**Background**

A dealer for FPV pilots needs a 7-inch FPV quadcopter: a long-range craft flown through an analog nose camera. Its customers fit their own battery packs and mend their craft themselves, often in the field. The maker is a small engineering workshop with its own machining and moulding.

**Goals**

- Make 2,000 a year.
- Carry a 0.8 kg battery pack on top of the body.
- Give 22 N of thrust at each rotor at 23,000 rpm.
- Weigh 550 g without the battery.
- Keep every rotor's axis within 2° of its rest position at full thrust, so that the flight control stays steady.
- Let the pilot set the camera from level to at least 30° upward.
- Let a pilot change a broken arm with hand tools, without soldering and without opening the body.

**Constraints**

- With its propellers on and its antenna unscrewed, the craft must lie in a carry case 480 x 420 mm inside.
- It runs on six-cell packs, 22.2 V nominal and 25.2 V full, with an XT60 plug.
- Propellers must interchange with common spares: 178 mm across, 5 mm bore, hub 7 mm high, M5 nut.
- Circuit boards and video transmitter use the 30.5 x 30.5 mm hole pattern.
- The camera is 19 mm wide, with M2 threads in its sides.
- The video antenna has an SMA thread. Video runs at 5.8 GHz and control at 915 MHz.
- It flies outdoors in dry weather and lands on short grass and bare earth.
- The workshop has no supply of carbon-fibre laminate.
- Each moulding tool must supply at least two pieces for every craft.

The designer's answer:

**What thrust and pack ask of the frame**

Full thrust is the frame's load case: 22 N upward at each motor, 88 N in all. With the 0.8 kg pack and about 0.64 kg of craft, hover takes 1.44 × 9.81 / 4 = 3.5 N a rotor, so there is thrust for six times the weight. The 2° limit on the rotor axes makes the arms a question of stiffness before strength.

**Four discs round a long body**

Boards, camera and transmitter stand in a row, which gives a body 56 mm wide and 226 mm long. The blades turn at about the height of its deck, so the discs must pass beside it.

A square layout with the same 316 mm motor diagonal puts each motor 112 mm from the centre line. The discs then reach in to 23 mm, and the deck's edge is at 28 mm. A square with motors 125 mm out clears the body but is 250 + 178 = 428 mm long over its discs, too long for the case unless the propellers are turned to suit. I set the motors 250 mm apart across and 194 mm fore and aft. The discs clear the body by 8 mm and each other by 16 mm, and the craft covers 428 x 372 mm.

**Arms that come off one at a time**

A frame cut in one piece with its arms has fewer screws, but one broken arm then means stripping the whole craft. I use four separate arms, clamped between the floor and a plate below. Each has two screws, 19 mm apart, reached from underneath. The arm is symmetrical about its axis, so one shape serves all four corners.

At full thrust the inner screw holds 22 × 119 / 19 = 138 N. It pulls on a flanged nut pressed into the floor from above, so the nut seats harder under load.

Solid phenolic laminate fails on stiffness: an arm 18 mm wide and 5 mm thick would tilt its motor by FL²/2EI = 22 × 119² / (2 × 8,000 × 188), or 5.9°. Aluminium 7075-T6 is about nine times as stiff. Pockets milled from below leave a 1 mm skin and two side walls, and save about 12 g an arm. With a second moment near 100 mm⁴ the arm itself tilts by about 1.2°. Stress peaks near 50 MPa at the inner end of the long pocket, a tenth of yield.

The arm ends in a pointed loop that reaches about 15 mm beyond the bell and takes knocks along the arm before the bell does. Foam feet 6 mm high stick to the arms' undersides.

**Floor, deck and the walls between**

Eight standoffs, 30 mm long, hold floor and deck apart and support both, so these can be phenolic laminate, 3 and 2 mm thick. It is routed from sheet, needs no tool of its own, and doesn't conduct beside the control antenna at the tail.

Three pairs of slotted covers in PA6-GF30 close the sides. Each is symmetrical end to end, so one mould serves left and right. The battery straps run through the top slots of the front and middle pairs and under the deck.

**Turning the propeller directly**

Momentum theory gives 22^1.5 / √(2 × 1.2 × 0.0249) = 422 W for 22 N from this disc. At 63% efficiency and 23,000 rpm that is 0.28 N m. A 28 x 7 mm stator wound for 1,300 rpm/V gives 7.35 mN m/A, so 0.30 N m at its 40.5 A limit. That is a thin margin, for bursts only. Hover needs about 0.045 N m against 0.12 N m lasting. Free speed at 25.2 V is 32,760 rpm, so no gearing is needed.

The stator, magnets and bearings are bought. The base, bell cap, yoke and shaft are turned, with the fits that matter cut or ground in one chucking, because the air gap is only 0.2 mm. Two 685 bearings, each good for about 280 N static, sit against a shoulder in the base. Thrust hangs on the lower one through an O-ring that also takes up end play, so the bell lifts slightly under power.

**Propellers that fill and hold**

At 23,000 rpm a blade of about 2 g, centred 33 mm out, pulls 0.002 × 0.033 × 2,409² = 383 N. I choose PA6-GF30 over polycarbonate for its strength at the root. The root is 4.4 mm thick with a 1 mm fillet, where I estimate 60 MPa, a little over half of what the moist material bears. Fatigue from repeated bursts is still to be worked out before release. Trailing edges keep at least 0.5 mm over the working span so that the mould fills. Two hands of rotation need two moulds, each supplying two propellers a craft.

**Camera tilt without a bracket**

Two routed cheeks stand in slots in floor and deck. The camera pivots on one M2 screw a side, and a second runs in an arc slot whose ends stop it at 0 and 35°. All four screws clamp it. A moulded bracket would need a tool for one piece.

**Current, boards and leads**

The speed controller lies lowest, with the flight controller above it, both on silicone grommets. Battery leads are 12 AWG and motor leads 18 AWG. The motor leads run in sleeves taped on the arms and enter through the middle covers. Four motors at their limit draw 162 A through a plug rated 60 A, so full throttle is a burst of 5 s at most. A plug kept at 2.7 times its rating can melt or burn, so the flight controller must run firmware with a timed current limit, such as INAV, and the workshop must set it: the controller then reads the total from the speed controller's shunts and brings it back to 60 A after 5 s. That still leaves four times a loaded hover's current. A pilot who reloads the firmware must set the limit again, and keep to firmware that has one. Firmware is outside the model, so the limit isn't set yet. There is no main fuse; pulling the plug isolates the craft.

**Building it and opening it again**

Motors are built first and screwed to their arms. The arms go under the floor on a flat jig, each screwed to its standoff before the next. Then come the other four standoffs, speed controller, soldered leads, flight controller and radios. Camera and covers stand upright by themselves until the deck closes on them with eight screws. The battery leads are looped, so the deck can lie beside the open craft.

To change an arm, the pilot cuts two tape wraps, takes out four motor screws and two root screws, and slides the arm outward. Changing a motor is slower: the deck and flight controller come off, and three leads are soldered.

**Check against the brief**

- Volume, 2,000 a year: not shown and not costed; the machine hours for 8,000 arms and 8,000 motors are to be worked out. Moulding tools: met; all five supply two pieces a craft.
- No carbon-fibre laminate: met; the frame is aluminium and phenolic laminate.
- Pack, 0.8 kg: to be tested. Two 20 mm straps hold it on a foam pad.
- Thrust, 22 N at 23,000 rpm: to be tested; the torque margin is about 7%.
- Mass, 550 g: missed. I estimate about 640 g with leads. The frame is about 210 g of that, which buys stiffness. Will the dealer take 640 g? If not, frame and motors must shed 90 g between them before release, and both the arms' tilt and the motors' torque must be worked out again. The model still has the frame and motors of the 640 g craft.
- Axis within 2°: to be tested; about 1.3° by estimate, with the give at the root.
- Camera tilt: met, 0 to 35° where at least 30° is asked.
- Arm change: met, with a hex key, a knife, fresh tape, thread locker and a new foot.
- Case: met, 428 x 372 mm in 480 x 420 mm.
- Six-cell supply and XT60: met for a loaded hover's 14 A; the limit that ends the 162 A burst is to be set, and both are to be tested.
- Propeller, board, camera and antenna interfaces: met. Propellers are 178 mm across, with a 5.03 mm bore, a 7 mm hub and an M5 nut; boards and transmitter have the 30.5 x 30.5 mm holes; the cheeks stand 19 mm apart and take M2 screws; the antenna jack is SMA.
- Radio links at 5.8 GHz and 915 MHz: to be tested.
- Dry outdoor use: to be tested. The bearings have shields, but the boards stand behind open slots, and need lacquer if dust or cut grass gets at them.
- Landing: to be tested. The root screws' heads are only 2.35 mm above the feet's soles and will touch stones. Taller feet must lift them clear, and aren't in the model yet.

design.py (build123d, millimetres) builds the pieces and their assembly, and ends with product, the parts list, where each made piece names the folder of its shop programs. Its other words: bodies: what moves as one, the first standing still; joins: how the copies of a body hold; joints: a tree, each at 0 in the pose drawn; holds_by: the pair that keeps a setting, or hand, or load; stops: copies that meet at the end of a range; cables: drawn only; order: each copy with the way it comes from, and how far; show: about six seconds of the product at work; in_place: wound, tied or threaded where it sits; yearly: how many are made in a year; spec: the ratings, loads, sizes and flows of such a product; drives: what moves each axis; tools: tool points with their payload; balances: it walks, flies, swims or balances; tolerances: datums, sizes and fits that matter, by piece. Part 1 of 2:

FILE: design.py
"""7-inch FPV quadcopter. Nose toward -y, its left side toward +x, floor at z = 0."""

import math

from build123d import *


# ---------------------------------------------------------------- layout
MOTOR_X, MOTOR_Y = 125, 97
# M1 rear right, M2 front right, M3 rear left, M4 front left: side, end, spin (+1 anticlockwise), first blade's angle
ROTORS = [(-1, 1, 1, 44), (-1, -1, -1, 73), (1, 1, -1, 37), (1, -1, 1, 60)]
SIDES = (-1, 1)
FOOT_H, ARM_T, BOTTOM_T, BAY_H, TOP_T, PAD_T = 6, 5, 3, 30, 2, 4
CLAMP_T = 2
ARM_TOP = FOOT_H + ARM_T
BAY_Z = ARM_TOP + BOTTOM_T
BAY_MID, BAY_TOP = BAY_Z + BAY_H / 2, BAY_Z + BAY_H
DECK_Z = BAY_TOP + TOP_T
M3_CLEAR, M3_CLOSE, M2_CLEAR = 3.3, 3.1, 2.3

# ---------------------------------------------------------------- plates; outlines are (x, y, corner radius)
BODY_HALF, WAIST_HALF, TAIL_Y = 28, 34, 117
NOSE = [(7, -90, 2), (8.5, -97, 1), (13.5, -97, 2), (19, -109, 2.5), (BODY_HALF, -96, 8)]
BOTTOM_SIDE = [(BODY_HALF, -48, 8), (WAIST_HALF, -38, 8), (WAIST_HALF, 38, 8), (BODY_HALF, 48, 8), (BODY_HALF, TAIL_Y, 6)]
TOP_SIDE = [(BODY_HALF, TAIL_Y, 4), (20, TAIL_Y, 4), (11, 105, 6)]
CLAMP_SIDE = [(11, -32, 6), (23, -41, 5), (31.5, -35, 5), (22, -17, 12)]
CLAMP_WINDOW = [(8, -16, 3.2), (8, -9, 2), (14, -9, 3.2)]  # a quarter of a cross between the key holes
POST_X, POST_D = 24, 5
NOSE_POST_Y, ARM_POST_Y, TAIL_POST_Y = -92, 34, 109
POST_YS = (NOSE_POST_Y, -ARM_POST_Y, ARM_POST_Y, TAIL_POST_Y)
ARM_RUN = Vector(MOTOR_X - POST_X, MOTOR_Y - ARM_POST_Y)  # an arm's axis runs from its standoff to its motor
ARM_ANGLE = math.degrees(math.atan2(ARM_RUN.Y, ARM_RUN.X))
ROOT_PITCH = 19  # between an arm's two screws
ROOT_BOLT = tuple(Vector(POST_X, ARM_POST_Y) - ARM_RUN.normalized() * ROOT_PITCH)[:2]
PRESS_NUT_HOLE, PRESS_NUT_H, KEY_HOLE = 4.2, 1.5, 7
STACK_PITCH = 30.5  # the 30.5 x 30.5 board pattern
VTX_Y = 82
BOTTOM_VENTS = [(-54, 30, 24), (0, 30, 18), (VTX_Y, 20, 36)]  # y, width, length
TOP_VENTS = [(-54, 30, 22), (-18, 30, 30), (20, 30, 30), (47, 30, 12)]  # y, width, length
VENT_R, TAB_PLAY, CHEEK_PLAY = 4, 0.35, 0.15

# ---------------------------------------------------------------- arm, from the motor's axis outward
ARM_TIP, GUARD_X, PAD_X, PAD_HALF = 34, 16, -10, 12.5
NECK_X, NECK_HALF, ROOT_X, ROOT_HALF = -20, 7.5, -122, 11
ROOT_GAP, ROOT_FACE = 0.05, 7.5  # left and right roots meet at the centre line on faces of this length
GUARD_WINDOW = [(12.5, -9.5, 1.7), (29.5, 0, 1.7), (12.5, 9.5, 1.7)]
# pockets in the underside, the last between the two screws, bring the arm near the weight of a carbon one; the foot sticks on two of the ribs between them
POCKET_W, POCKET_R, ARM_SKIN, POCKET_XS = 11.6, 3.2, 1, [(-43, -15), (-67, -48), (-112, -72), (-133.5, -123.5)]
MOTOR_RECESS, MOTOR_PAD_T = 21.4, 3  # the motor's screws and washers lie in a square recess
MOTOR_PCD, SHAFT_HOLE = 19, 8  # four M3 on the 19 mm motor circle
FOOT_X, FOOT_L, FOOT_W, FOOT_R = -58, 27, 15, 3
SLEEVE_X, SLEEVE_W, SLEEVE_H, SLEEVE_WALL = (-100, -19), 9, 4.4, 0.7
OUTER_TAPE_X, INNER_TAPE_X, TAPE_W, TAPE_T = -29, -91, 13, 0.3

# ---------------------------------------------------------------- covers and camera
COVER_T, COVER_H, COVER_GAP, DRAFT = 2.5, 29.7, 0.5, 1
COVER_X = POST_X - COVER_T
LOUVRE_H, LOUVRE_PITCH, LOUVRE_END, LOUVRE_R = 5.5, 9.5, 5, 1
TAB_L, TAB_H, LOWER_TAB_H, TAB_IN, TAB_ROOT, TAB_LEAD = 3, 1.8, 2.8, 3.6, 0.7, 0.8
RIB_W, RIB_CRUSH = 0.7, 0.05  # crush ribs on both faces of the lower tabs
WINDOW_LEG, WINDOW_TOP = 6.4, 3.5
CAMERA_W, CAMERA_Y, CAMERA_BACK, CAMERA_FRONT = 19, -80, 11, 3  # 19 mm "micro" camera
LENS_D, LENS_GLASS_D, LENS_GLASS_T, LENS_FRONT = 14, 11, 3, 13.5
LOCK_R, TILT, M2_WASHER_T = 6.5, 35, 0.3
CAMERA_HOLES = [(0, 0), tuple(Vector(LOCK_R, 0).rotate(Axis.Z, TILT / 2))[:2]]  # y, z; at any tilt a key reaches both through the middle louvre
CAMERA_TAP = 4
CHEEK_T, CHEEK_FRONT, CHEEK_BACK, CHEEK_TAB = 2, 15, 14, 12
CHEEK_PINCH = 0.05  # each shoulder stands so far beyond the standoffs' ends, and the deck's screws clamp it
CHEEK_X = (CAMERA_W + CHEEK_T) / 2

# ---------------------------------------------------------------- 2807 motor, from the arm's top face
LEG_H, LEG_D, BASE_HUB_D, COLUMN_D = 5, 5.5, 15, 13.5
BEARING_BORE, BEARING_D, BEARING_W, BEARING_RACE = 5, 11, 5, 6.9  # 685
BALL_D, BALL_PCD = 1.6, 8
BEARING_ZS, SHOULDER_D = (3, 10), 9.8
BEARING_PRESS, YOKE_PRESS = 0.015, 0.02
BEARING_SEAT_D = BEARING_D - BEARING_PRESS
JOURNAL_D, STATOR_BORE = BEARING_BORE - 0.01, COLUMN_D + 0.04  # a sliding fit in the bearings; a glue gap on the column
STATOR_D, STATOR_H, STATOR_Z, TEETH = 28, 7, 8, 12
TOOTH_W, SHOE_T, SLOT_GAP, CORE_RING_D = 2.2, 0.9, 1.6, 16.4
COIL_IN, COIL_OUT, COIL_RISE = 8.4, 12.6, 1.7
STATOR_TOP = STATOR_Z + STATOR_H
BELL_D, YOKE_Z, YOKE_TOP, RIM_TOP = 33, 5.5, 17, 18.5
YOKE_WALL = 1.3  # carries the warm magnets' flux under 1.7 T
YOKE_BORE = BELL_D - 2 * YOKE_WALL
POLES, AIR_GAP, MAGNET_H, MAGNET_ARC = 14, 0.2, 8, 17
SPIGOT_Z, SPIGOT_BORE, CAP_UNDER = 15.5, 28.7, 19.5
CROWN_Z, CROWN_D, MAGNET_PLAY = 13.5, YOKE_BORE - 0.1, 0.4  # the cap's crown of teeth spaces the magnets; their play in degrees
PUTTY_ARC, PUTTY_H, PUTTY_T = 20, 1.5, 1  # in the yoke's skirt under the magnets
SEAT_D, SEAT_ROOT, SEAT_Z = 10, 21.5, 26.5
SPOKES, SPOKE_W, VENT_IN, VENT_OUT, CUTTER_R = 8, 1.8, 6.5, 14.3, 1.3
SHAFT_D, COLLAR_D, SHAFT_SEAT_D, PRESS = 5, 6.8, 5.5, 0.025  # M5 propeller shaft
SHAFT_TOP, THREAD_Z, SHAFT_TAP, PROPELLER_NUT_H = 40.5, 31, 7, 4.7
SHAFT_BORE, SHAFT_BORE_TOP = 2.5, 25  # the M3 tap drill runs on and hollows the shaft up to the bell's seat
SHIM_T, RING_CORD, RING_SQUEEZE, WASHER_T = 0.3, 1, 0.25, 0.5  # the O-ring preloads the bearings; the shim is picked from 0.2 to 0.4 to set its squeeze
SHAFT_Z = BEARING_ZS[0] - SHIM_T - RING_CORD + RING_SQUEEZE
WIRE_D, WIRE_PITCH, LEAD_X = 2.2, 2.3, -13
WIRE_Z = SLEEVE_H / 2

# ---------------------------------------------------------------- 7 x 3.5 x 3 propeller, from the hub's underside
HUB_D, HUB_H, HUB_STOCK, HUB_BORE, BLADES, ROOT_FILLET = 13, 7, 2, 5.03, 3, 1
# The blades arch up from the top of the hub, where their pull passes near the root: about 60 MPa in its fillet at 23,000 rpm, a little over half of what the material bears
# The trailing edge keeps a land of 0.5, square to the blade, which fills and doesn't chip
# radius, width in plan, rise from trailing to leading edge, thickness, camber, trailing edge, height of the centroid
BLADE = [
    (3, 6.2, 0.4, 4.5, 0, 2.6, 4.1),
    (7, 8.8, 2, 4.4, 0.1, 2, 4.3),
    (11.5, 13, 5.6, 3.7, 0.4, 1.1, 5.1),
    (17, 16.2, 8.2, 2.8, 0.7, 0.7, 6.1),
    (24, 17.8, 8.6, 2.1, 0.9, 0.65, 6.6),
    (32, 17.8, 7.4, 1.7, 0.9, 0.65, 6.7),
    (42, 16.6, 5.6, 1.45, 0.85, 0.6, 6.6),
    (53, 14.8, 4, 1.2, 0.7, 0.6, 6.4),
    (64, 12.6, 2.8, 1.05, 0.55, 0.6, 6.2),
    (74, 10.2, 1.95, 0.9, 0.4, 0.55, 6),
    (82, 7.8, 1.35, 0.8, 0.3, 0.55, 5.9),
    (89, 4.6, 0.75, 0.8, 0.15, 0.55, 5.8),  # the tip keeps the least wall of moulded filled nylon
]
AEROFOIL = [(0, 0), (0.02, 0.39), (0.08, 0.72), (0.18, 0.94), (0.32, 1), (0.5, 0.88), (0.75, 0.52), (1, 0)]  # share of the chord, share of the thickness
CENTROID, MEAN_CAMBER = 0.445, 0.75  # the aerofoil's centroid, in shares of chord and camber

# ---------------------------------------------------------------- boards and radios
BOARD_T, GROMMET_HOLE, GROMMET_D, GROMMET_LIP, M3_NUT_H = 1.6, 4, 6, 2.5, 2.4
GROMMET_H = BOARD_T + 2 * GROMMET_LIP
GROMMET_Z = BAY_Z + M3_NUT_H
ESC_Z = GROMMET_Z + GROMMET_LIP
FC_Z = ESC_Z + GROMMET_H
ESC_FRONT, ESC_BACK, FC_HALF = -30, 33.5, 20
ESC_SIDE = [(20, ESC_FRONT, 3), (20, -24, 1), (23.5, -24, 1), (23.5, 24, 1), (20, 24, 1), (20, ESC_BACK, 4)]
PHASE_X, PHASE_YS = 21.2, (21.2, 8.7, 2.9)
BATTERY_PAD, CAPACITOR_PAD = (9, 29), (2.5, 30.5)
ESC_SOCKET_X, CAMERA_SOCKET_X, RX_SOCKET_X, SOCKET_Z, PIN_PITCH = -4.5, 7, 7, 1.6, 1
SOCKET_BACK, PLUG_OUT = 0.5, 2  # JST SH: the socket's mouth behind the board's edge, and how far a plug stands out of it
CAPACITOR_D, CAPACITOR_L, CAPACITOR_Y, CAPACITOR_LEAD, CAPACITOR_LEG, CAPACITOR_TIE_Y = 13, 21, 41, 0.6, 2.5, 52
VTX_W, VTX_POST, VTX_SINK_H, VTX_SOCKET_X, VTX_COAX_X = 36, 5, 7.5, -10.5, 6
RX_AT, RX_SIZE = (15, 53), (11, 18, 4)

# ---------------------------------------------------------------- deck fittings
PAD_EDGE, PAD_FRONT, PAD_BACK, PAD_NOTCH = 22.5, -86, 58, 19.5
PAD_SIDE = [(PAD_EDGE, PAD_FRONT, 6), *[(x, e * ARM_POST_Y + y, 2) for e in SIDES for x, y in ((PAD_EDGE, -6), (PAD_NOTCH, -3), (PAD_NOTCH, 3), (PAD_EDGE, 6))], (PAD_EDGE, PAD_BACK, 6)]
PLUG_Y, PLUG_W, PLUG_L, PLUG_UP, PLUG_PINS = 74, 16, 8.2, 3.5, 7.2  # XT60
PLUG_SCREWS, PLUG_FLANGE, PLUG_DOWN, PLUG_DEPTH = 24, 4, 11, 8
JACK_Y, JACK_SCREWS, JACK_FLANGE, JACK_D, JACK_UP, JACK_DOWN = 97, 12.2, 1.6, 6.35, 11, 8  # SMA two-hole flange, 1/4-36
JACK_HOLE = 4.5
NUT_Z, NUT_TOP, BOOT_TOP, COAX_D = 6, 15.5, 36, 3.6
WHIP = [(0, BOOT_TOP), (1.6, 63), (0.8, 98), (-1.5, 124), (-3.6, 140.5)]  # x, height over the deck
WHIP_LEAN, CAP_D, CAP_H, CAP_NECK, CAP_SEAM, NECK_D = -7, 12.5, 13, 3, 2.6, 6
DIPOLE_SPAN, DIPOLE_BLOCK, TIE_X, TIE_W, TIE_T = 144, (22, 5, 4), 7.5, 2.5, 1
DIPOLE_Y = TAIL_Y - DIPOLE_BLOCK[1] / 2
STRAP_W, STRAP_T, FRONT_STRAP_Y, REAR_STRAP_Y = 20, 1.5, -53, 16.5
STRAP_Z = BAY_Z + COVER_H / 2 + LOUVRE_PITCH + (LOUVRE_H - STRAP_T) / 2
FRONT_LOOP = [(-31, 38), (-37, 34), (-40, 37), (-36, 44), (-29.5, 52), (-21, 60.5), (-9.5, 68), (1, 72), (13, 73), (23, 67.5), (34, 62), (42, 56), (41, 48), (34, 42.5)]
REAR_LOOP = [(-29.8, 43), (-30.5, 49), (-25, 58), (-13, 66), (3, 70.5), (19, 72), (30, 70), (37, 63), (39.5, 55), (37, 46.5), (31, 42)]
FRONT_TAIL = [(-6, 69.7), (2, 73.1), (12, 74.7), (20, 72.4)]
REAR_TAIL = [(3, 70.8), (12, 72.9), (22, 74.6), (31, 74.4), (38, 69)]

POSTS = [(s * POST_X, y) for y in POST_YS for s in SIDES]
ARM_POSTS = [(s * POST_X, e * ARM_POST_Y) for e in SIDES for s in SIDES]
END_POSTS = [p for p in POSTS if p not in ARM_POSTS]
ROOT_BOLTS = [(s * ROOT_BOLT[0], e * ROOT_BOLT[1]) for e in SIDES for s in SIDES]
STACK = [(s * STACK_PITCH / 2, e * STACK_PITCH / 2) for e in SIDES for s in SIDES]
COVERS = [((a + b) / 2, b - a - POST_D - 2 * COVER_GAP) for a, b in zip(POST_YS, POST_YS[1:])]  # middle, length
UP = (Align.CENTER, Align.CENTER, Align.MIN)
DOWN = (Align.CENTER, Align.CENTER, Align.MAX)


def outline(corners):
    """A face from corners (x, y, radius)."""
    with BuildSketch() as sketch:
        Polygon(*[c[:2] for c in corners], align=None)
        for radius in sorted({c[2] for c in corners} - {0}):
            fillet([sketch.vertices().sort_by_distance((x, y, 0))[0] for x, y, r in corners if r == radius], radius)
    return sketch.sketch


def both_sides(half):
    return [*half, *[(-x, y, r) for x, y, r in reversed(half)]]


def half_section(points):
    """The section (radius, z) of a turned piece."""
    with BuildSketch(Plane.XZ) as sketch:
        Polygon(*points, align=None)
    return sketch.sketch


def arm_half(x):
    return NECK_HALF + (ROOT_HALF - NECK_HALF) * (x - NECK_X) / (ROOT_X - NECK_X)


def tab_slots(cheek_play):
    """The slots that take the tabs of covers and cheeks. Their round ends centre a cheek's tab by its corners."""
    with BuildSketch() as sketch:
        with Locations(*[(s * (COVER_X + COVER_T / 2), y + e * (length / 2 - TAB_IN)) for y, length in COVERS for s in SIDES for e in SIDES]):
            SlotCenterToCenter(TAB_L + 2 * (TAB_ROOT - TAB_PLAY), COVER_T + TAB_PLAY, rotation=90)
        with Locations(*[(s * CHEEK_X, CAMERA_Y) for s in SIDES]):
            width = CHEEK_T + cheek_play
            SlotCenterToCenter(CHEEK_TAB - math.sqrt(width**2 - CHEEK_T**2) + cheek_play / 2, width, rotation=90)
    return sketch.sketch


# ================================================================ frame
def make_bottom_plate():
    with BuildPart() as plate:
        extrude(outline(both_sides(NOSE + BOTTOM_SIDE)), BOTTOM_T)
        extrude(tab_slots(CHEEK_PLAY), BOTTOM_T, mode=Mode.SUBTRACT)
        with BuildSketch():
            with Locations(*END_POSTS, *STACK, *[(x, y + VTX_Y) for x, y in STACK]):
                Circle(M3_CLEAR / 2)
            with Locations(*ARM_POSTS):
                Circle(M3_CLOSE / 2)
            with Locations(*ROOT_BOLTS):
                Circle(PRESS_NUT_HOLE / 2)
            for y, width, length in BOTTOM_VENTS:
                with Locations((0, y)):
                    RectangleRounded(width, length, VENT_R)
            with Locations(*[(s * TIE_X, TAIL_Y - DIPOLE_BLOCK[1] - TIE_T) for s in SIDES]):
                SlotCenterToCenter(TIE_W, 2 * TIE_T)  # for the dipole's ties
            with Locations(*[(s * (CAPACITOR_D + TIE_T) / 2, CAPACITOR_TIE_Y) for s in SIDES]):
                SlotCenterToCenter(TIE_W, 2 * TIE_T, rotation=90)  # for the capacitor's tie
        extrude(amount=BOTTOM_T, mode=Mode.SUBTRACT)
    return plate.part


def make_top_plate():
    with BuildPart() as plate:
        extrude(outline(both_sides(NOSE + TOP_SIDE)), TOP_T)
        extrude(tab_slots(TAB_PLAY), TOP_T, mode=Mode.SUBTRACT)
        with BuildSketch():
            with Locations(*POSTS, *[(s * PLUG_SCREWS / 2, PLUG_Y) for s in SIDES]):
                Circle(M3_CLEAR / 2)
            for y, width, length in TOP_VENTS:
                with Locations((0, y)):
                    RectangleRounded(width, length, VENT_R)
            with Locations((0, PLUG_Y)):
                RectangleRounded(PLUG_W + 0.4, PLUG_L + 0.4, 1)
            with Locations((0, JACK_Y)):
                Circle(JACK_HOLE / 2)
                with GridLocations(JACK_SCREWS, 0, 2, 1):
                    Circle(M2_CLEAR / 2)
        extrude(amount=TOP_T, mode=Mode.SUBTRACT)
    return plate.part


def make_clamp_plate():
    whole = lambda quarter: outline(both_sides(quarter + [(x, -y, r) for x, y, r in reversed(quarter)]))
    with BuildPart() as plate:
        extrude(whole(CLAMP_SIDE), CLAMP_T)
        with BuildSketch():
            with Locations(*ARM_POSTS, *ROOT_BOLTS):
                Circle(M3_CLEAR / 2)
            with Locations(*STACK):
                Circle(KEY_HOLE / 2)  # a key reaches the stack screws
            add(whole(CLAMP_WINDOW))
        extrude(amount=CLAMP_T, mode=Mode.SUBTRACT)
    return plate.part


def arm_plan():
    """The same on both sides of its axis, so that one arm serves all four corners."""
    slant = math.radians(ARM_ANGLE)
    point = (ROOT_GAP / 2 - MOTOR_X) / math.cos(slant)
    edge = [(GUARD_X, PAD_HALF, 6), (PAD_X, PAD_HALF, 6), (NECK_X, NECK_HALF, 6), (ROOT_X, ROOT_HALF, 6),
            (point + ROOT_FACE * math.sin(slant), ROOT_FACE * math.cos(slant), 1)]
    with BuildSketch() as plan:
        add(outline([(ARM_TIP, 0, 3), *edge, (point, 0, 1), *[(x, -y, r) for x, y, r in reversed(edge)]]))
        add(outline(GUARD_WINDOW), mode=Mode.SUBTRACT)
        Circle(SHAFT_HOLE / 2, mode=Mode.SUBTRACT)
        with PolarLocations(MOTOR_PCD / 2, 4, 45):
            Circle(M3_CLEAR / 2, mode=Mode.SUBTRACT)
        with Locations((-ARM_RUN.length, 0), (-ARM_RUN.length - ROOT_PITCH, 0)):
            Circle(M3_CLOSE / 2, mode=Mode.SUBTRACT)
    return plan.sketch


def arm_pockets():
    with BuildSketch() as sketch:
        for start, end in POCKET_XS:
            with Locations(((start + end) / 2, 0)):
                RectangleRounded(end - start, POCKET_W, POCKET_R)
    return sketch.sketch


def motor_recess():
    with BuildSketch() as sketch:
        RectangleRounded(MOTOR_RECESS, MOTOR_RECESS, POCKET_R)
    return sketch.sketch


def make_arm():
    with BuildPart() as arm:
        extrude(arm_plan(), ARM_T)
        extrude(arm_pockets(), ARM_T - ARM_SKIN, mode=Mode.SUBTRACT)
        extrude(motor_recess(), ARM_T - MOTOR_PAD_T, mode=Mode.SUBTRACT)
    return arm.part


def make_camera_cheek():
    """About the camera's pivot, x toward the tail. The arc slot's ends stop the tilt."""
    top, tab = BAY_H / 2 + CHEEK_PINCH, CHEEK_TAB / 2
    upper = [(CHEEK_BACK - 2, 4, 4), (CHEEK_BACK, top - 4, 2), (CHEEK_BACK, top, 0.5),
             (tab + 2, top, 0), (tab + 2, top - 1.2, 0.9), (tab, top - 1.2, 0.9), (tab, top + TAB_H, 0.5),  # reliefs let the shoulders seat
             (-tab, top + TAB_H, 0.5), (-tab, top - 1.2, 0.9), (-tab - 2, top - 1.2, 0.9), (-tab - 2, top, 0), (-CHEEK_FRONT, top, 0.5)]
    with BuildPart() as cheek:
        extrude(outline(upper + [(x, -y, r) for x, y, r in reversed(upper)]), CHEEK_T)
        with BuildSketch():
            Circle(M2_CLEAR / 2)
            with BuildLine(mode=Mode.PRIVATE):
                swing = CenterArc((0, 0), LOCK_R, TILT / 2, -TILT)
            SlotArc(swing, M2_CLEAR)
        extrude(amount=CHEEK_T, mode=Mode.SUBTRACT)
    return cheek.part


def cover_outline(length, window=False):
    """A side cover with two tabs on each long edge; the middle one is open below, for motor leads and USB plug."""
    end, top, tab = length / 2, COVER_H / 2, length / 2 - TAB_IN
    edge = lambda high: [(end, top, 0.5), (tab + TAB_L / 2, top, TAB_ROOT), (tab + TAB_L / 2, top + high, 0.5), (tab - TAB_L / 2, top + high, 0.5), (tab - TAB_L / 2, top, TAB_ROOT)]
    upper, lower = edge(TAB_H), [(x, -y, r) for x, y, r in reversed(edge(LOWER_TAB_H))]
    if window:
        lower = [(end - WINDOW_LEG, WINDOW_TOP, 3), (end - WINDOW_LEG, -top, 0.5), *lower]
    return outline(both_sides(lower + upper))


def cover_louvres(length, window=False):
    with BuildSketch() as sketch:
        if window:
            with Locations((0, LOUVRE_PITCH)), GridLocations(length / 2 - 2, 0, 2, 1):
                RectangleRounded(length / 2 - LOUVRE_END, LOUVRE_H, LOUVRE_R)
        else:
            with GridLocations(0, LOUVRE_PITCH, 1, 3):
                RectangleRounded(length - 2 * LOUVRE_END, LOUVRE_H, LOUVRE_R)
    return sketch.sketch


def drafted(sketch):
    with BuildPart() as slab:
        extrude(sketch, COVER_T)
        draft(slab.faces().filter_by(Plane.XY, reverse=True), Plane.XY, DRAFT)
    return slab.part


def tab_bevels(length):
    """What is cut from each face of the upper tabs, so that they lead the deck's slots on."""
    with BuildPart() as bevels:
        with BuildSketch(), Locations((0, COVER_H / 2 + TAB_H - TAB_LEAD)), GridLocations(length - 2 * TAB_IN, 0, 2, 1):
            Rectangle(TAB_L + 4 * TAB_LEAD, 4 * TAB_LEAD, align=(Align.CENTER, Align.MIN))
        extrude(amount=TAB_LEAD + 0.1, taper=45)
    return bevels.part


def cover_blank(length, window=False):
    """A cover without its louvres. Ribs with sloping ends hold the lower tabs tight in the floor, so that it stands upright by itself."""
    with BuildPart() as panel:
        add(drafted(cover_outline(length, window)))
        bevels = add(tab_bevels(length), mode=Mode.SUBTRACT)
        mirror(bevels, Plane.XY.offset(COVER_T / 2), mode=Mode.SUBTRACT)
        with BuildSketch(Plane.XY.offset(COVER_T)), Locations((0, -(COVER_H + LOWER_TAB_H) / 2)), GridLocations(length - 2 * TAB_IN, 0, 2, 1):
            Rectangle(RIB_W, LOWER_TAB_H - 0.2)
        ribs = extrude(amount=TAB_PLAY / 2 + RIB_CRUSH, taper=45)
        mirror(ribs, Plane.XY.offset(COVER_T / 2))
    return panel.part


def cover(length, window=False):
    with BuildPart() as panel:
        add(cover_blank(length, window))
        for louvre in cover_louvres(length, window).faces():
            add(drafted(louvre), mode=Mode.SUBTRACT)
    return panel.part


def make_front_cover():
    return cover(COVERS[0][1])


def make_middle_cover():
    return cover(COVERS[1][1], window=True)


def make_rear_cover():
    return cover(COVERS[2][1])


def make_battery_pad():
    with BuildPart() as pad:
        extrude(outline(both_sides(PAD_SIDE)), PAD_T)
    return pad.part


def make_foot():
    with BuildPart() as foot:
        with BuildSketch():
            RectangleRounded(FOOT_L, FOOT_W, FOOT_R)
        extrude(amount=FOOT_H)
    return foot.part


# ================================================================ motor
def base_plan():
    """Four legs round a hub; the leads leave between two of them."""
    with BuildSketch() as sketch:
        Circle(BASE_HUB_D / 2 + 0.5)
        with PolarLocations(0, 2, 45, 180):
            SlotCenterToCenter(MOTOR_PCD, LEG_D)
        fillet([v for v in sketch.vertices() if Vector(v).length < MOTOR_PCD / 2], 2.6)
    return sketch.sketch


def make_motor_base():
    lower, upper = BEARING_ZS
    seat, shoulder, column = BEARING_SEAT_D / 2, SHOULDER_D / 2, COLUMN_D / 2
    with BuildPart() as base:
        extrude(base_plan(), LEG_H)
        revolve(half_section([(0, LEG_H), (BASE_HUB_D / 2, LEG_H), (BASE_HUB_D / 2, STATOR_Z), (column, STATOR_Z),
                              (column, STATOR_TOP - 0.3), (column - 0.3, STATOR_TOP), (0, STATOR_TOP)]), Axis.Z)
        revolve(half_section([(0, 0), (seat + 0.3, 0), (seat, 0.3), (seat, lower + BEARING_W), (shoulder, lower + BEARING_W), (shoulder, upper),
                              (seat, upper), (seat, STATOR_TOP - 0.3), (seat + 0.3, STATOR_TOP), (0, STATOR_TOP)]), Axis.Z, mode=Mode.SUBTRACT)
        with PolarLocations(MOTOR_PCD / 2, 4, 45):
            Cylinder(1.5, LEG_H, align=UP, mode=Mode.SUBTRACT)  # M3
    return base.part


def bell_vent():
    """One opening between two spokes."""
    half = math.pi / SPOKES
    flank = lambda x: x * math.tan(half) - SPOKE_W / 2 / math.cos(half)
    with BuildSketch() as sketch:
        Polygon((VENT_IN, -flank(VENT_IN)), (BELL_D, -flank(BELL_D)), (BELL_D, flank(BELL_D)), (VENT_IN, flank(VENT_IN)), align=None)
        Circle(VENT_OUT, mode=Mode.INTERSECT)
        fillet(sketch.vertices(), CUTTER_R)
    return sketch.sketch


def magnet_notch():
    """The gap between two teeth of the crown, in plan; it runs out on both sides of the ring."""
    flanks = [Vector(r, 0).rotate(Axis.Z, s * (MAGNET_ARC + MAGNET_PLAY) / 2) for r, s in ((SPIGOT_BORE / 2 - 2.5, -1), (CROWN_D / 2 + 2.5, -1), (CROWN_D / 2 + 2.5, 1), (SPIGOT_BORE / 2 - 2.5, 1))]
    return outline([(p.X, p.Y, 1.6) for p in flanks])


def make_bell_cap():
    rim, spigot, crown, bore, seat = BELL_D / 2, (YOKE_BORE + YOKE_PRESS) / 2, CROWN_D / 2, SHAFT_SEAT_D / 2, SEAT_D / 2
    with BuildPart() as cap:
        revolve(half_section([(bore + 0.3, CAP_UNDER), (seat, CAP_UNDER), (SPIGOT_BORE / 2, YOKE_TOP + 0.2), (SPIGOT_BORE / 2, CROWN_Z), (crown - 0.3, CROWN_Z),
                              (crown, CROWN_Z + 0.3), (crown, SPIGOT_Z), (spigot, SPIGOT_Z + 0.3), (spigot, YOKE_TOP), (rim, YOKE_TOP), (rim, RIM_TOP - 0.4),
                              (rim - 0.4, RIM_TOP), (rim - 1.5, RIM_TOP), (seat, SEAT_ROOT), (seat, SEAT_Z - 0.3), (seat - 0.3, SEAT_Z),
                              (bore, SEAT_Z), (bore, CAP_UNDER + 0.3)]), Axis.Z)
        for k in range(SPOKES):
            extrude(Rot(0, 0, 360 * k / SPOKES) * bell_vent(), SEAT_Z, mode=Mode.SUBTRACT)
        with BuildSketch(), PolarLocations(0, POLES):
            add(magnet_notch())
        extrude(amount=SPIGOT_Z, mode=Mode.SUBTRACT)
    return cap.part


def make_rotor_yoke():
    out, bore = BELL_D / 2, YOKE_BORE / 2
    with BuildPart() as yoke:
        revolve(half_section([(bore, YOKE_Z), (out, YOKE_Z), (out, YOKE_TOP), (bore + 0.2, YOKE_TOP), (bore, YOKE_TOP - 0.2)]), Axis.Z)
    return yoke.part


def make_motor_shaft():
    """The nut draws propeller and bell against the collar, which rests on the upper bearing."""
    bore, journal, stud, collar, seat = SHAFT_BORE / 2, JOURNAL_D / 2, SHAFT_D / 2, COLLAR_D / 2, (SHAFT_SEAT_D + PRESS) / 2
    with BuildPart() as shaft:
        revolve(half_section([(0, SHAFT_BORE_TOP), (bore, SHAFT_BORE_TOP - bore / math.tan(math.radians(59))), (bore, SHAFT_Z + SHAFT_TAP),
                              (1.5, SHAFT_Z + SHAFT_TAP), (1.5, SHAFT_Z), (journal - 0.3, SHAFT_Z), (journal, SHAFT_Z + 0.3),
                              (journal, STATOR_TOP), (collar, STATOR_TOP), (collar, CAP_UNDER), (seat, CAP_UNDER), (seat, SEAT_Z - 1),
                              (stud, SEAT_Z - 0.5), (stud, SHAFT_TOP - 0.6), (stud - 0.6, SHAFT_TOP), (0, SHAFT_TOP)]), Axis.Z)
    return shaft.part


def make_stator_core():
    with BuildPart() as core:
        with BuildSketch(Plane.XY.offset(STATOR_Z)):
            Circle(STATOR_D / 2)
            Circle(STATOR_D / 2 - SHOE_T, mode=Mode.SUBTRACT)
            with PolarLocations(STATOR_D / 2, TEETH, 180 / TEETH):
                Rectangle(4 * SHOE_T, SLOT_GAP, mode=Mode.SUBTRACT)
            with PolarLocations(0, TEETH):
                Rectangle(STATOR_D / 2 - SHOE_T / 2, TOOTH_W, align=(Align.MIN, Align.CENTER))
            Circle(CORE_RING_D / 2)
            Circle(STATOR_BORE / 2, mode=Mode.SUBTRACT)
        extrude(amount=STATOR_H)
    return core.part


def make_stator_winding():
    """Twelve coils, the ring of their crossovers, and three tails that reach down between two legs."""
    middle, tail = STATOR_Z + STATOR_H / 2, STATOR_Z - COIL_RISE
    with BuildPart() as coil:
        for x in (COIL_IN, COIL_OUT):
            width = 2 * x * math.tan(math.pi / TEETH) - 0.5
            with BuildSketch(Plane.YZ.offset(x)), Locations((0, middle)):
                RectangleRounded(width, STATOR_H + 2 * COIL_RISE, 1.6)
        loft()
        with Locations((0, 0, middle)):
            Box(STATOR_D, TOOTH_W, STATOR_H, mode=Mode.SUBTRACT)
    with BuildPart() as winding:
        with PolarLocations(0, TEETH):
            add(coil.part)
        revolve(half_section([(COIL_IN + 0.3, tail - 0.6), (COIL_IN + 2.3, tail - 0.6), (COIL_IN + 2.3, tail + 0.6), (COIL_IN + 0.3, tail + 0.6)]), Axis.Z)
        with BuildSketch(Plane.XZ):
            with Locations((-COIL_IN - 1.2, WIRE_Z - 0.5)):
                Rectangle(1, tail - WIRE_Z, align=(Align.CENTER, Align.MIN))
            with Locations((LEAD_X, WIRE_Z)):
                Rectangle(-LEAD_X - COIL_IN - 1, 1, align=(Align.MIN, Align.CENTER))
        lead = extrude(amount=0.5, both=True)
        with Locations(*[(0, s * WIRE_PITCH) for s in SIDES]):
            add(lead)
    return winding.part


def arc_piece(inner, outer, low, high, angle):
    """A piece of a ring, about +x."""
    with BuildPart() as piece:
        revolve(Rot(0, 0, -angle / 2) * half_section([(inner, low), (outer, low), (outer, high), (inner, high)]), Axis.Z, angle)
    return piece.part


def make_magnet():
    return arc_piece(STATOR_D / 2 + AIR_GAP, YOKE_BORE / 2 - 0.02, SPIGOT_Z - MAGNET_H, SPIGOT_Z, MAGNET_ARC)


def make_balancing_putty():
    """The balancing machine gives its place and amount for each bell."""
    return arc_piece(YOKE_BORE / 2 - PUTTY_T, YOKE_BORE / 2 - 0.02, SPIGOT_Z - MAGNET_H - PUTTY_H, SPIGOT_Z - MAGNET_H, PUTTY_ARC)


def camber_point(row, share):
    """On a section's camber line, so far along the chord. In plan, every section's centroid lies near the blade's radius."""
    radius, width, rise, _, camber, _, height = row
    return Vector(radius, width * (CENTROID - share), height + rise * (CENTROID - share) + camber * (4 * share * (1 - share) - MEAN_CAMBER))


def blade_face(row):
    """One curve from the trailing edge along the face, round the nose and back."""
    *_, thickness, _, edge, _ = row
    rim = [(side * math.sqrt(s), camber_point(row, s) + (0, 0, side * (t * thickness + (1 - t) * s * edge) / 2))
           for side, stations in ((-1, AEROFOIL[:0:-1]), (1, AEROFOIL)) for s, t in stations]
    steps, points = map(list, zip(*rim))
    return Face(Wire([Edge.make_spline(points, parameters=steps), Edge.make_line(points[-1], points[0])]))


def hub_section(inset=0):
    """Drafted, and taller than the finished hub."""
    top = HUB_H + HUB_STOCK - inset
    return Rot(0, 0, 180) * half_section([(0, inset), (HUB_D / 2 - inset, inset), (HUB_D / 2 - 0.15 - inset, top), (0, top)])


def propeller_blank():
    """Hub and blades without the bore. Each blade is filleted to a stub that lies just inside the hub, and its back runs flush into the hub's top."""
    with BuildPart() as blade:
        revolve(hub_section(0.03), Axis.Z)
        loft([blade_face(row) for row in BLADE])
        fillet(blade.faces().filter_by(GeomType.CONE)[0].inner_wires()[0].edges(), ROOT_FILLET)
    with BuildPart() as blank:
        revolve(hub_section(), Axis.Z)
        for k in range(BLADES):
            add(Rot(0, 0, 360 * k / BLADES) * blade.part)
        with Locations((0, 0, HUB_H)):
            Cylinder(HUB_D / 2 + ROOT_FILLET, HUB_STOCK, align=UP, mode=Mode.SUBTRACT)
    return blank.part


def make_propeller_ccw():
    with BuildPart() as propeller:
        add(propeller_blank())
        Cylinder(HUB_BORE / 2, HUB_H, align=UP, mode=Mode.SUBTRACT)
    return propeller.part


def make_propeller_cw():
    with BuildPart() as propeller:
        add(make_propeller_ccw())
        mirror(about=Plane.XZ, mode=Mode.REPLACE)
    return propeller.part


# ================================================================ boards
def board(corners):
    with BuildPart() as laminate:
        extrude(outline(corners), BOARD_T)
        with Locations(*STACK):
            Cylinder(GROMMET_HOLE / 2, BOARD_T, align=UP, mode=Mode.SUBTRACT)
    return laminate.part


def make_speed_controller():
    return board(both_sides(ESC_SIDE))


def make_flight_controller():
    return board(both_sides([(FC_HALF, -FC_HALF, 4), (FC_HALF, FC_HALF, 4)]))


# ================================================================ bought units
def make_camera():
    """About its pivot, looking along -y; two M2 brass inserts in each side."""
    with BuildPart() as camera:
        with Locations((0, -CAMERA_FRONT, 0)):
            Box(CAMERA_W, CAMERA_FRONT + CAMERA_BACK, CAMERA_W, align=(Align.CENTER, Align.MIN, Align.CENTER))
        fillet(camera.edges().filter_by(Axis.Y), 2)
        with Locations(Plane.XZ):
            Cylinder(6, LENS_FRONT, align=UP)  # M12 lens
            with Locations((0, 0, LENS_FRONT)):
                Cylinder(LENS_D / 2, 6, align=DOWN)
                Cylinder(LENS_GLASS_D / 2, LENS_GLASS_T, align=DOWN, mode=Mode.SUBTRACT)
        chamfer(camera.faces().sort_by(Axis.Y)[0].edges(), 0.3)  # the bezel
        add(make_camera_lens(), mode=Mode.SUBTRACT)
        with Locations(*[Pos(s * CAMERA_W / 2, y, z) * Rot(0, s * 90, 0) for s in SIDES for y, z in CAMERA_HOLES]):
            Cylinder(1, CAMERA_TAP, align=DOWN, mode=Mode.SUBTRACT)
    return camera.part


def make_camera_lens():
    """A domed front glass, just behind the bezel's face, which holds it by its rim."""
    glass, rim, back = LENS_GLASS_D / 2, LENS_GLASS_D / 2 + 0.4, LENS_GLASS_T - LENS_FRONT
    with BuildPart() as lens:
        with BuildSketch():
            with BuildLine():
                Polyline((0, 0.1 - LENS_FRONT), (0, back), (rim, back), (rim, back - 1), (glass, back - 1), (glass, 1.1 - LENS_FRONT))
                TangentArc((0, 0.1 - LENS_FRONT), (glass, 1.1 - LENS_FRONT), tangent=(1, 0))
            make_face()
        revolve(axis=Axis.Y)
    return lens.part


def make_video_transmitter():
    """Board on four tapped posts, with its lead's socket and its MMCX socket."""
    with BuildPart() as unit:
        with BuildSketch(Plane.XY.offset(VTX_POST)):
            RectangleRounded(VTX_W, VTX_W, 2.5)
        extrude(amount=BOARD_T)
        with Locations(*STACK):
            Cylinder(2.5, VTX_POST, align=UP)
            Cylinder(1.5, VTX_POST + BOARD_T, align=UP, mode=Mode.SUBTRACT)
        with Locations((VTX_SOCKET_X, 2 - VTX_W / 2, VTX_POST + BOARD_T)):
            Box(6, 4, 3, align=UP)
        with Locations((VTX_COAX_X, JACK_Y - VTX_Y, VTX_POST + BOARD_T)):
            Cylinder(1.8, 3, align=UP)
    return unit.part


def make_transmitter_heat_sink():
    with BuildPart() as sink:
        Box(VTX_W - 2, 23, VTX_SINK_H, align=UP)
        with Locations((0, 0, 2)), GridLocations(3.3, 0, 10, 1):
            Box(2.1, VTX_W, VTX_SINK_H, align=UP, mode=Mode.SUBTRACT)
    return sink.part


def make_receiver():
    with BuildPart() as unit:
        Box(*RX_SIZE, align=UP)
        fillet(unit.edges().filter_by(Axis.Y), 1)
    return unit.part


def make_dipole():
    with BuildPart() as dipole:
        Box(*DIPOLE_BLOCK)
        with Locations(Plane.YZ):
            Cylinder(0.7, DIPOLE_SPAN)
            with Locations(*[(0, 0, s * (DIPOLE_SPAN / 2 - 6)) for s in SIDES]):
                Cylinder(1.1, 12)
    return dipole.part


def make_cable_tie():
    """Round the dipole's block and the tail of the bottom plate."""
    width, height = DIPOLE_BLOCK[1], DIPOLE_BLOCK[2] + BOTTOM_T
    with BuildPart() as tie:
        with BuildSketch(Plane.YZ):
            RectangleRounded(width + 2 * TIE_T, height + 2 * TIE_T, TIE_T)
            Rectangle(width, height, mode=Mode.SUBTRACT)
        extrude(amount=TIE_W / 2, both=True)
        with Locations((0, 0, height / 2)):
            Box(4.5, 4, 3.5, align=UP)
    return tie.part


def make_capacitor_tie():
    """From the floor's top face: over the capacitor and under the bottom plate."""
    with BuildPart() as tie:
        with BuildSketch(Plane.XZ):
            for t, mode in ((TIE_T, Mode.ADD), (0, Mode.SUBTRACT)):
                with Locations((0, CAPACITOR_D / 2)):
                    Circle(CAPACITOR_D / 2 + t, mode=mode)
                    Rectangle(CAPACITOR_D + 2 * t, CAPACITOR_D / 2 + BOTTOM_T + t, align=(Align.CENTER, Align.MAX), mode=mode)
        extrude(amount=TIE_W / 2, both=True)
        with Locations((0, 0, -BOTTOM_T)):
            Box(4, 4.5, 3.5, align=DOWN)
    return tie.part


def signal_plug(pins):
    """A JST SH plug, as far as it stands out of its socket toward -y."""
    with BuildPart() as plug:
        with Locations((0, SOCKET_BACK, 0)):
            Box((pins + 1) * PIN_PITCH, PLUG_OUT, 2.8, align=(Align.CENTER, Align.MAX, Align.MIN))
        with Locations((0, SOCKET_BACK - PLUG_OUT, 0)):
            Box((pins + 3) * PIN_PITCH, 0.8, 2.8, align=(Align.CENTER, Align.MIN, Align.MIN))
    return plug.part


def make_capacitor():
    """From its legs' end, lying along y. The legs are cut short, and spliced under sleeves to two stranded wires."""
    with BuildPart() as capacitor:
        with Locations(Plane.XZ):
            Cylinder(CAPACITOR_D / 2, CAPACITOR_L, align=DOWN)
        fillet(capacitor.edges().filter_by(GeomType.CIRCLE), 0.8)
        with Locations(Plane.XZ), GridLocations(2 * CAPACITOR_PAD[0], 0, 2, 1):
            Cylinder(CAPACITOR_LEAD / 2, CAPACITOR_LEG, align=UP)
    return capacitor.part


def make_battery_plug():
    """XT60 panel plug, from the deck's underside: keyed shroud, two pins, two ears with brass nuts, two solder cups."""
    keyed = lambda w, l: outline([(-w, -l, 0.9), (w - 2.5, -l, 0.5), (w, 2.5 - l, 0.5), (w, l - 2.5, 0.5), (w - 2.5, l, 0.5), (-w, l, 0.9)])
    floor = Pos(0, 0, TOP_T + PLUG_UP - PLUG_DEPTH)
    with BuildPart() as plug:
        extrude(keyed(PLUG_W / 2, PLUG_L / 2), TOP_T + PLUG_UP)
        with BuildSketch():
            SlotCenterToCenter(PLUG_SCREWS, PLUG_L)
            with GridLocations(PLUG_SCREWS, 0, 2, 1):
                Circle(1.5, mode=Mode.SUBTRACT)
        extrude(amount=-PLUG_FLANGE)
        with GridLocations(PLUG_PINS, 0, 2, 1):
            Cylinder(2.2, PLUG_DOWN, align=DOWN)
        extrude(floor * keyed(PLUG_W / 2 - 0.7, PLUG_L / 2 - 0.7), PLUG_DEPTH, mode=Mode.SUBTRACT)
        with Locations(floor), GridLocations(PLUG_PINS, 0, 2, 1):
            Cylinder(1.75, PLUG_DEPTH - 1, align=UP)
    return plug.part


def make_antenna_jack():
    with BuildPart() as jack:
        with BuildSketch():
            SlotOverall(16, 6.5)
            with GridLocations(JACK_SCREWS, 0, 2, 1):
                Circle(1.3, mode=Mode.SUBTRACT)
        extrude(amount=JACK_FLANGE)
        Cylinder(JACK_D / 2, JACK_UP, align=UP)
        Cylinder(2, JACK_DOWN, align=DOWN)
    return jack.part


def make_antenna_plug():
    with BuildPart() as plug:
        with BuildSketch(Plane.XY.offset(NUT_Z)):
            RegularPolygon(4, 6, major_radius=False)
        extrude(amount=NUT_TOP - NUT_Z)
        revolve(half_section([(0, NUT_Z), (3.7, NUT_Z), (4.7, NUT_Z + 2), (4.7, NUT_TOP - 2), (3.5, NUT_TOP), (0, NUT_TOP)]), Axis.Z, mode=Mode.INTERSECT)
        Cylinder(JACK_D / 2, JACK_UP, align=UP, mode=Mode.SUBTRACT)
    return plug.part


def make_antenna_boot():
    with BuildPart() as boot:
        revolve(half_section([(0, NUT_TOP), (3, NUT_TOP), (3, NUT_TOP + 6), (2.2, NUT_TOP + 13), (2.2, BOOT_TOP), (0, BOOT_TOP)]), Axis.Z)
    return boot.part


def make_antenna_coax():
    lean = math.radians(WHIP_LEAN)
    with BuildPart() as coax:
        with BuildLine(Plane.XZ):
            Spline(*WHIP, tangents=[(0, 1), (math.sin(lean), math.cos(lean))])
        with BuildSketch(Plane.XY.offset(BOOT_TOP)):
            Circle(COAX_D / 2)
        sweep()
    return coax.part


def make_antenna_cap():
    with BuildPart() as cap:
        with Locations((0, 0, CAP_NECK)):
            Cylinder(CAP_D / 2, CAP_H, align=UP)
        fillet(cap.edges().filter_by(GeomType.CIRCLE), 2)
        with Locations((0, 0, CAP_NECK + CAP_SEAM)):
            Torus(CAP_D / 2, 0.25, mode=Mode.SUBTRACT)  # the seam between cup and base
        revolve(half_section([(0, 0), (NECK_D / 2, 0), (NECK_D / 2, 1.2), (NECK_D / 2 - 0.4, 1.2), (NECK_D / 2 + 0.4, CAP_NECK), (0, CAP_NECK)]), Axis.Z)
    return cap.part


def webbing(points, tangents=None):
    """The edge of a strap that runs through points (x, z)."""
    path = Edge.make_spline([Vector(p) for p in points], tangents, scale=False)
    steps = [k / (4 * len(points)) for k in range(4 * len(points) + 1)]
    with BuildSketch(Plane.XZ) as sketch:
        with BuildLine():
            a, b = [Spline(*[path @ u + (path % u).rotate(Axis.Z, 90) * side * STRAP_T / 2 for u in steps]) for side in SIDES]
            Line(a @ 0, b @ 0)
            Line(a @ 1, b @ 1)
        make_face()
    return sketch.sketch


def strap(loop, tail):
    """A slack hook-and-loop strap, threaded through the covers' top slots under the deck."""
    reach = POST_X + 1
    with BuildPart() as band:
        extrude(webbing([(-reach, STRAP_Z), *loop, (reach, STRAP_Z)], [Vector(-1, 0), Vector(-1, 0)]), STRAP_W / 2, both=True)
        extrude(webbing(tail), STRAP_W / 2 - 0.2, both=True)
        with Locations((0, 0, STRAP_Z)):
            Box(2 * reach + 0.2, STRAP_W - 0.2, STRAP_T - 0.04)
    return band.part


def make_front_strap():
    return strap(FRONT_LOOP, FRONT_TAIL)


def make_rear_strap():
    return strap(REAR_LOOP, REAR_TAIL)


def make_lead_sleeve():
    with BuildPart() as sleeve:
        with BuildSketch(Plane.YZ.offset(SLEEVE_X[0])), Locations((0, WIRE_Z)):
            SlotOverall(SLEEVE_W, SLEEVE_H)
            SlotOverall(SLEEVE_W - 2 * SLEEVE_WALL, SLEEVE_H - 2 * SLEEVE_WALL, mode=Mode.SUBTRACT)
        extrude(amount=SLEEVE_X[1] - SLEEVE_X[0])
    return sleeve.part


def tape_wrap(middle):
    """Cloth tape round arm and sleeve."""
    with BuildPart() as wrap:
        for t, mode in ((TAPE_T, Mode.ADD), (0, Mode.SUBTRACT)):
            for x in (middle - TAPE_W / 2, middle + TAPE_W / 2):
                half = [(arm_half(x) + t, -ARM_T - t, 0), (arm_half(x) + t, t / 2, 0), (SLEEVE_W / 2 - 1.1 + t / 2, SLEEVE_H + t, 0)]
                with BuildSketch(Plane.YZ.offset(x)):
                    Polygon(*[c[:2] for c in both_sides(half)], align=None)
            loft(ruled=True, mode=mode)
    return wrap.part


def make_outer_tape():
    return tape_wrap(OUTER_TAPE_X)


def make_inner_tape():
    return tape_wrap(INNER_TAPE_X)


# ================================================================ standard parts
def ring(bore, outside, height):
    with BuildPart() as part:
        Cylinder(outside / 2, height, align=UP)
        Cylinder(bore / 2, height, align=UP, mode=Mode.SUBTRACT)
    return part.part


def make_bearing_outer_ring():
    with BuildPart() as part:
        add(ring(BEARING_RACE + 0.3, BEARING_D, BEARING_W))
        with Locations((0, 0, BEARING_W / 2)):
            Torus(BALL_PCD / 2, BALL_D / 2)
    return part.part


def make_bearing_inner_ring():
    with BuildPart() as part:
        add(ring(BEARING_BORE, BEARING_RACE, BEARING_W))
        with Locations((0, 0, BEARING_W / 2)):
            Torus(BALL_PCD / 2, BALL_D / 2 + 0.02, mode=Mode.SUBTRACT)  # the raceway
    return part.part


def button_screw(length):
    """ISO 7380 M3."""
    with BuildPart() as screw:
        with BuildSketch(Plane.XZ):
            with BuildLine():
                Polyline((1.3, 1.65), (0, 1.65), (0, -length), (1.2, -length), (1.5, 0.3 - length), (1.5, 0), (2.85, 0), (2.85, 0.25))
                RadiusArc((2.85, 0.25), (1.3, 1.65), -3)
            make_face()
        revolve(axis=Axis.Z)
        with BuildSketch(Plane.XY.offset(1.65)):
            RegularPolygon(1, 6, major_radius=False)
        extrude(amount=-1.1, mode=Mode.SUBTRACT)
    return screw.part


def cap_screw(length):
    """ISO 4762 M2."""
    with BuildPart() as screw:
        Cylinder(1.9, 2, align=UP)
        Cylinder(1, length, align=DOWN)
        with BuildSketch(Plane.XY.offset(2)):
            RegularPolygon(0.75, 6, major_radius=False)
        extrude(amount=-1.1, mode=Mode.SUBTRACT)
    return screw.part


def nut(thread, flats, height, locked=0):
    """ISO 4032, or ISO 10511 with its collar up to the height locked."""
    edge, corner = flats / 2, flats / math.sqrt(3)
    with BuildPart() as part:
        with BuildSketch():
            RegularPolygon(edge, 6, major_radius=False)
        extrude(amount=height)
        revolve(half_section([(0, 0), (edge - 0.1, 0), (corner + 0.1, 0.4), (corner + 0.1, height - 0.4), (edge - 0.1, height), (0, height)]), Axis.Z, mode=Mode.INTERSECT)
        if locked:
            revolve(half_section([(0, height), (edge - 0.25, height), (edge - 0.25, locked - 0.6), (edge - 0.8, locked), (0, locked)]), Axis.Z)
        Cylinder(thread / 2, max(height, locked), align=UP, mode=Mode.SUBTRACT)
    return part.part


def make_press_nut():
    """A broaching nut for laminates."""
    shank, body = PRESS_NUT_HOLE / 2, 2.8
    with BuildPart() as part:
        revolve(half_section([(1.5, -PRESS_NUT_H), (shank, -PRESS_NUT_H), (shank, 0), (body, 0), (body, PRESS_NUT_H), (1.5, PRESS_NUT_H)]), Axis.Z)
    return part.part


def make_propeller_nut():
    with BuildPart() as part:
        add(nut(SHAFT_D, 8, PROPELLER_NUT_H, 6.2))
        revolve(half_section([(3, 0), (5.5, 0), (5.5, 0.6), (3, 1.5)]), Axis.Z)
    return part.part

def make_grommet():
    lip, neck = GROMMET_D / 2, GROMMET_HOLE / 2
    with BuildPart() as part:
        revolve(half_section([(1.5, 0), (lip, 0), (lip, GROMMET_LIP), (neck, GROMMET_LIP), (neck, GROMMET_LIP + BOARD_T),
                              (lip, GROMMET_LIP + BOARD_T), (lip, GROMMET_H), (1.5, GROMMET_H)]), Axis.Z)
    return part.part


def make_o_ring():
    with BuildPart() as part:
        Torus((SHAFT_D + RING_CORD) / 2, RING_CORD / 2)
    return part.part


# ================================================================ places
HEADINGS = [math.degrees(math.atan2(end * math.sin(math.radians(ARM_ANGLE)), side * math.cos(math.radians(ARM_ANGLE)))) for side, end, _, _ in ROTORS]
MOTORS = [Location((side * MOTOR_X, end * MOTOR_Y, ARM_TOP), heading) for (side, end, _, _), heading in zip(ROTORS, HEADINGS)]
BELLS = [Location((side * MOTOR_X, end * MOTOR_Y, ARM_TOP), angle) for side, end, _, angle in ROTORS]
FLIP = Rot(180, 0, 0)
MOTOR_SCREWS = [m * p * Pos(0, 0, -MOTOR_PAD_T) * FLIP for m in MOTORS for p in PolarLocations(MOTOR_PCD / 2, 4, 45)]
CAMERA = Pos(0, CAMERA_Y, BAY_MID)
CAMERA_SCREWS = [CAMERA * Pos(s * (CHEEK_X + CHEEK_T / 2), y, z) * Rot(0, s * 90, 0) for s in SIDES for y, z in CAMERA_HOLES]
ESC_TOP, FC_TOP, VTX_TOP = ESC_Z + BOARD_T, FC_Z + BOARD_T, BAY_Z + VTX_POST + BOARD_T
FOUR_WAY_PLUGS = [Location((-FC_HALF, 0, FC_TOP), -90), Location((RX_SOCKET_X, FC_HALF, FC_TOP), 180), Pos(VTX_SOCKET_X, VTX_Y - VTX_W / 2 - SOCKET_BACK, VTX_TOP)]
DECK_JACK = Pos(0, JACK_Y, DECK_Z)


def cover_places(k):
    return [Plane((s * COVER_X, COVERS[k][0], BAY_Z + COVER_H / 2), x_dir=(0, s, 0), z_dir=(s, 0, 0)).location for s in SIDES]


if __name__ == "__main__":
    arm, foot, sleeve, outer_tape, inner_tape = make_arm(), make_foot(), make_lead_sleeve(), make_outer_tape(), make_inner_tape()
    cheek, front_cover, middle_cover, rear_cover = make_camera_cheek(), make_front_cover(), make_middle_cover(), make_rear_cover()
    base, core, winding, magnet = make_motor_base(), make_stator_core(), make_stator_winding(), make_magnet()
    cap, yoke, shaft, putty = make_bell_cap(), make_rotor_yoke(), make_motor_shaft(), make_balancing_putty()
    ccw, cw = make_propeller_ccw(), make_propeller_cw()
    outer_ring, inner_ring = make_bearing_outer_ring(), make_bearing_inner_ring()
    shim, o_ring, washer = ring(SHAFT_D + 0.1, BEARING_RACE, SHIM_T), make_o_ring(), ring(3.2, 7, WASHER_T)
    standoff, press_nut, grommet, tie = ring(3, POST_D, BAY_H), make_press_nut(), make_grommet(), make_cable_tie()
    m3x6, m3x8, m3x12, m3x16, m3x25 = map(button_screw, (6, 8, 12, 16, 25))
    three_way, four_way, eight_way = map(signal_plug, (3, 4, 8))
    m2x5, m2x8, m2_washer = cap_screw(5), cap_screw(8), ring(2.2, 5, M2_WASHER_T)
    m2_locknut, m3_nut, m3_locknut, propeller_nut = nut(2, 4, 1.6, 2.2), nut(3, 5.5, M3_NUT_H), nut(3, 5.5, M3_NUT_H, 4), make_propeller_nut()

    assembly = Compound(children=[
        Pos(0, 0, ARM_TOP) * make_bottom_plate(),  # Bottom plate-1
        Pos(0, 0, BAY_TOP) * make_top_plate(),  # Top plate-1
        Pos(0, 0, FOOT_H - CLAMP_T) * make_clamp_plate(),  # Clamp plate-1
        *[m * Pos(0, 0, -ARM_T) * arm for m in MOTORS],  # Arm
        *[m * Pos(FOOT_X, 0, -ARM_TOP) * foot for m in MOTORS],  # Foot
        *[m * sleeve for m in MOTORS],  # Lead sleeve
        *[m * outer_tape for m in MOTORS],  # Outer tape
        *[m * inner_tape for m in MOTORS],  # Inner tape
        *[Pos(x, y, BAY_Z) * standoff for x, y in POSTS],  # Standoff
        *[Pos(x, y, DECK_Z) * m3x8 for x, y in POSTS],  # Deck screw
        *[Pos(x, y, ARM_TOP) * FLIP * m3x8 for x, y in END_POSTS],  # Floor screw
        *[Pos(x, y, FOOT_H - CLAMP_T) * FLIP * m3x16 for x, y in ARM_POSTS],  # Arm screw
        *[Pos(x, y, FOOT_H - CLAMP_T) * FLIP * m3x12 for x, y in ROOT_BOLTS],  # Root screw
        *[Pos(x, y, BAY_Z) * press_nut for x, y in ROOT_BOLTS],  # Press nut
        *[place * front_cover for place in cover_places(0)],  # Front cover
        *[place * middle_cover for place in cover_places(1)],  # Middle cover
        *[place * rear_cover for place in cover_places(2)],  # Rear cover
        *[CAMERA * Plane.YZ.offset(s * CHEEK_X - CHEEK_T / 2).location * cheek for s in SIDES],  # Camera cheek
        CAMERA * make_camera(),  # Camera-1
        CAMERA * make_camera_lens(),  # Camera lens-1
        *[place * m2_washer for place in CAMERA_SCREWS],  # Camera washer
        *[place * Pos(0, 0, M2_WASHER_T) * m2x5 for place in CAMERA_SCREWS],  # Camera screw
        *[m * base for m in MOTORS],  # Motor base
        *[place * washer for place in MOTOR_SCREWS],  # Motor washer
        *[place * Pos(0, 0, WASHER_T) * m3x8 for place in MOTOR_SCREWS],  # Motor screw
        *[m * core for m in MOTORS],  # Stator core
        *[m * winding for m in MOTORS],  # Stator winding
        *[m * Pos(0, 0, z) * outer_ring for m in MOTORS for z in BEARING_ZS],  # Bearing outer ring
        *[b * Pos(0, 0, z) * inner_ring for b in BELLS for z in BEARING_ZS],  # Bearing inner ring
        *[b * shaft for b in BELLS],  # Motor shaft
        *[b * cap for b in BELLS],  # Bell cap
        *[b * yoke for b in BELLS],  # Rotor yoke
        *[b * p * magnet for b in BELLS for p in PolarLocations(0, POLES)],  # Magnet
        *[b * putty for b in BELLS],  # Balancing putty
        *[b * Pos(0, 0, BEARING_ZS[0] - SHIM_T) * shim for b in BELLS],  # Bell shim
        *[b * Pos(0, 0, SHAFT_Z + (RING_CORD - RING_SQUEEZE) / 2) * o_ring for b in BELLS],  # Bell O-ring
        *[b * Pos(0, 0, SHAFT_Z - WASHER_T) * washer for b in BELLS],  # Bell washer
        *[b * Pos(0, 0, SHAFT_Z - WASHER_T) * FLIP * m3x6 for b in BELLS],  # Bell screw
        *[b * Pos(0, 0, SEAT_Z) * ccw for b, rotor in zip(BELLS, ROTORS) if rotor[2] > 0],  # Propeller CCW
        *[b * Pos(0, 0, SEAT_Z) * cw for b, rotor in zip(BELLS, ROTORS) if rotor[2] < 0],  # Propeller CW
        *[b * Pos(0, 0, SEAT_Z + HUB_H) * propeller_nut for b in BELLS],  # Propeller nut
        *[Pos(x, y, ARM_TOP) * FLIP * m3x25 for x, y in STACK],  # Stack screw
        *[Pos(x, y, BAY_Z) * m3_nut for x, y in STACK],  # Stack nut
        *[Pos(x, y, GROMMET_Z + k * GROMMET_H) * grommet for k in range(2) for x, y in STACK],  # Grommet
        *[Pos(x, y, GROMMET_Z + 2 * GROMMET_H) * m3_locknut for x, y in STACK],  # Stack locknut
        Pos(0, 0, ESC_Z) * make_speed_controller(),  # Speed controller-1
        Pos(0, 0, FC_Z) * make_flight_controller(),  # Flight controller-1
        *[Pos(ESC_SOCKET_X, y, z + BOARD_T) * eight_way for y, z in ((ESC_FRONT, ESC_Z), (-FC_HALF, FC_Z))],  # Eight-way plug
        *[place * four_way for place in FOUR_WAY_PLUGS],  # Four-way plug
        Pos(CAMERA_SOCKET_X, -FC_HALF, FC_Z + BOARD_T) * three_way,  # Three-way plug-1
        Pos(0, CAPACITOR_Y, BAY_Z + CAPACITOR_D / 2) * make_capacitor(),  # Capacitor-1
        Pos(0, CAPACITOR_TIE_Y, BAY_Z) * make_capacitor_tie(),  # Capacitor tie-1
        Pos(0, VTX_Y, BAY_Z) * make_video_transmitter(),  # Video transmitter-1
        Pos(0, VTX_Y, BAY_Z + VTX_POST + BOARD_T) * make_transmitter_heat_sink(),  # Transmitter heat sink-1
        *[Pos(x, y + VTX_Y, ARM_TOP) * FLIP * m3x8 for x, y in STACK],  # Transmitter screw
        Pos(*RX_AT, BAY_Z) * make_receiver(),  # Receiver-1
        Pos(0, DIPOLE_Y, BAY_Z + DIPOLE_BLOCK[2] / 2) * make_dipole(),  # Receiver dipole-1
        *[Pos(s * TIE_X, DIPOLE_Y, BAY_Z + (DIPOLE_BLOCK[2] - BOTTOM_T) / 2) * tie for s in SIDES],  # Cable tie
        Location((0, PLUG_Y, BAY_TOP), 180) * make_battery_plug(),  # Battery plug-1
        *[Pos(s * PLUG_SCREWS / 2, PLUG_Y, DECK_Z) * m3x6 for s in SIDES],  # Plug screw
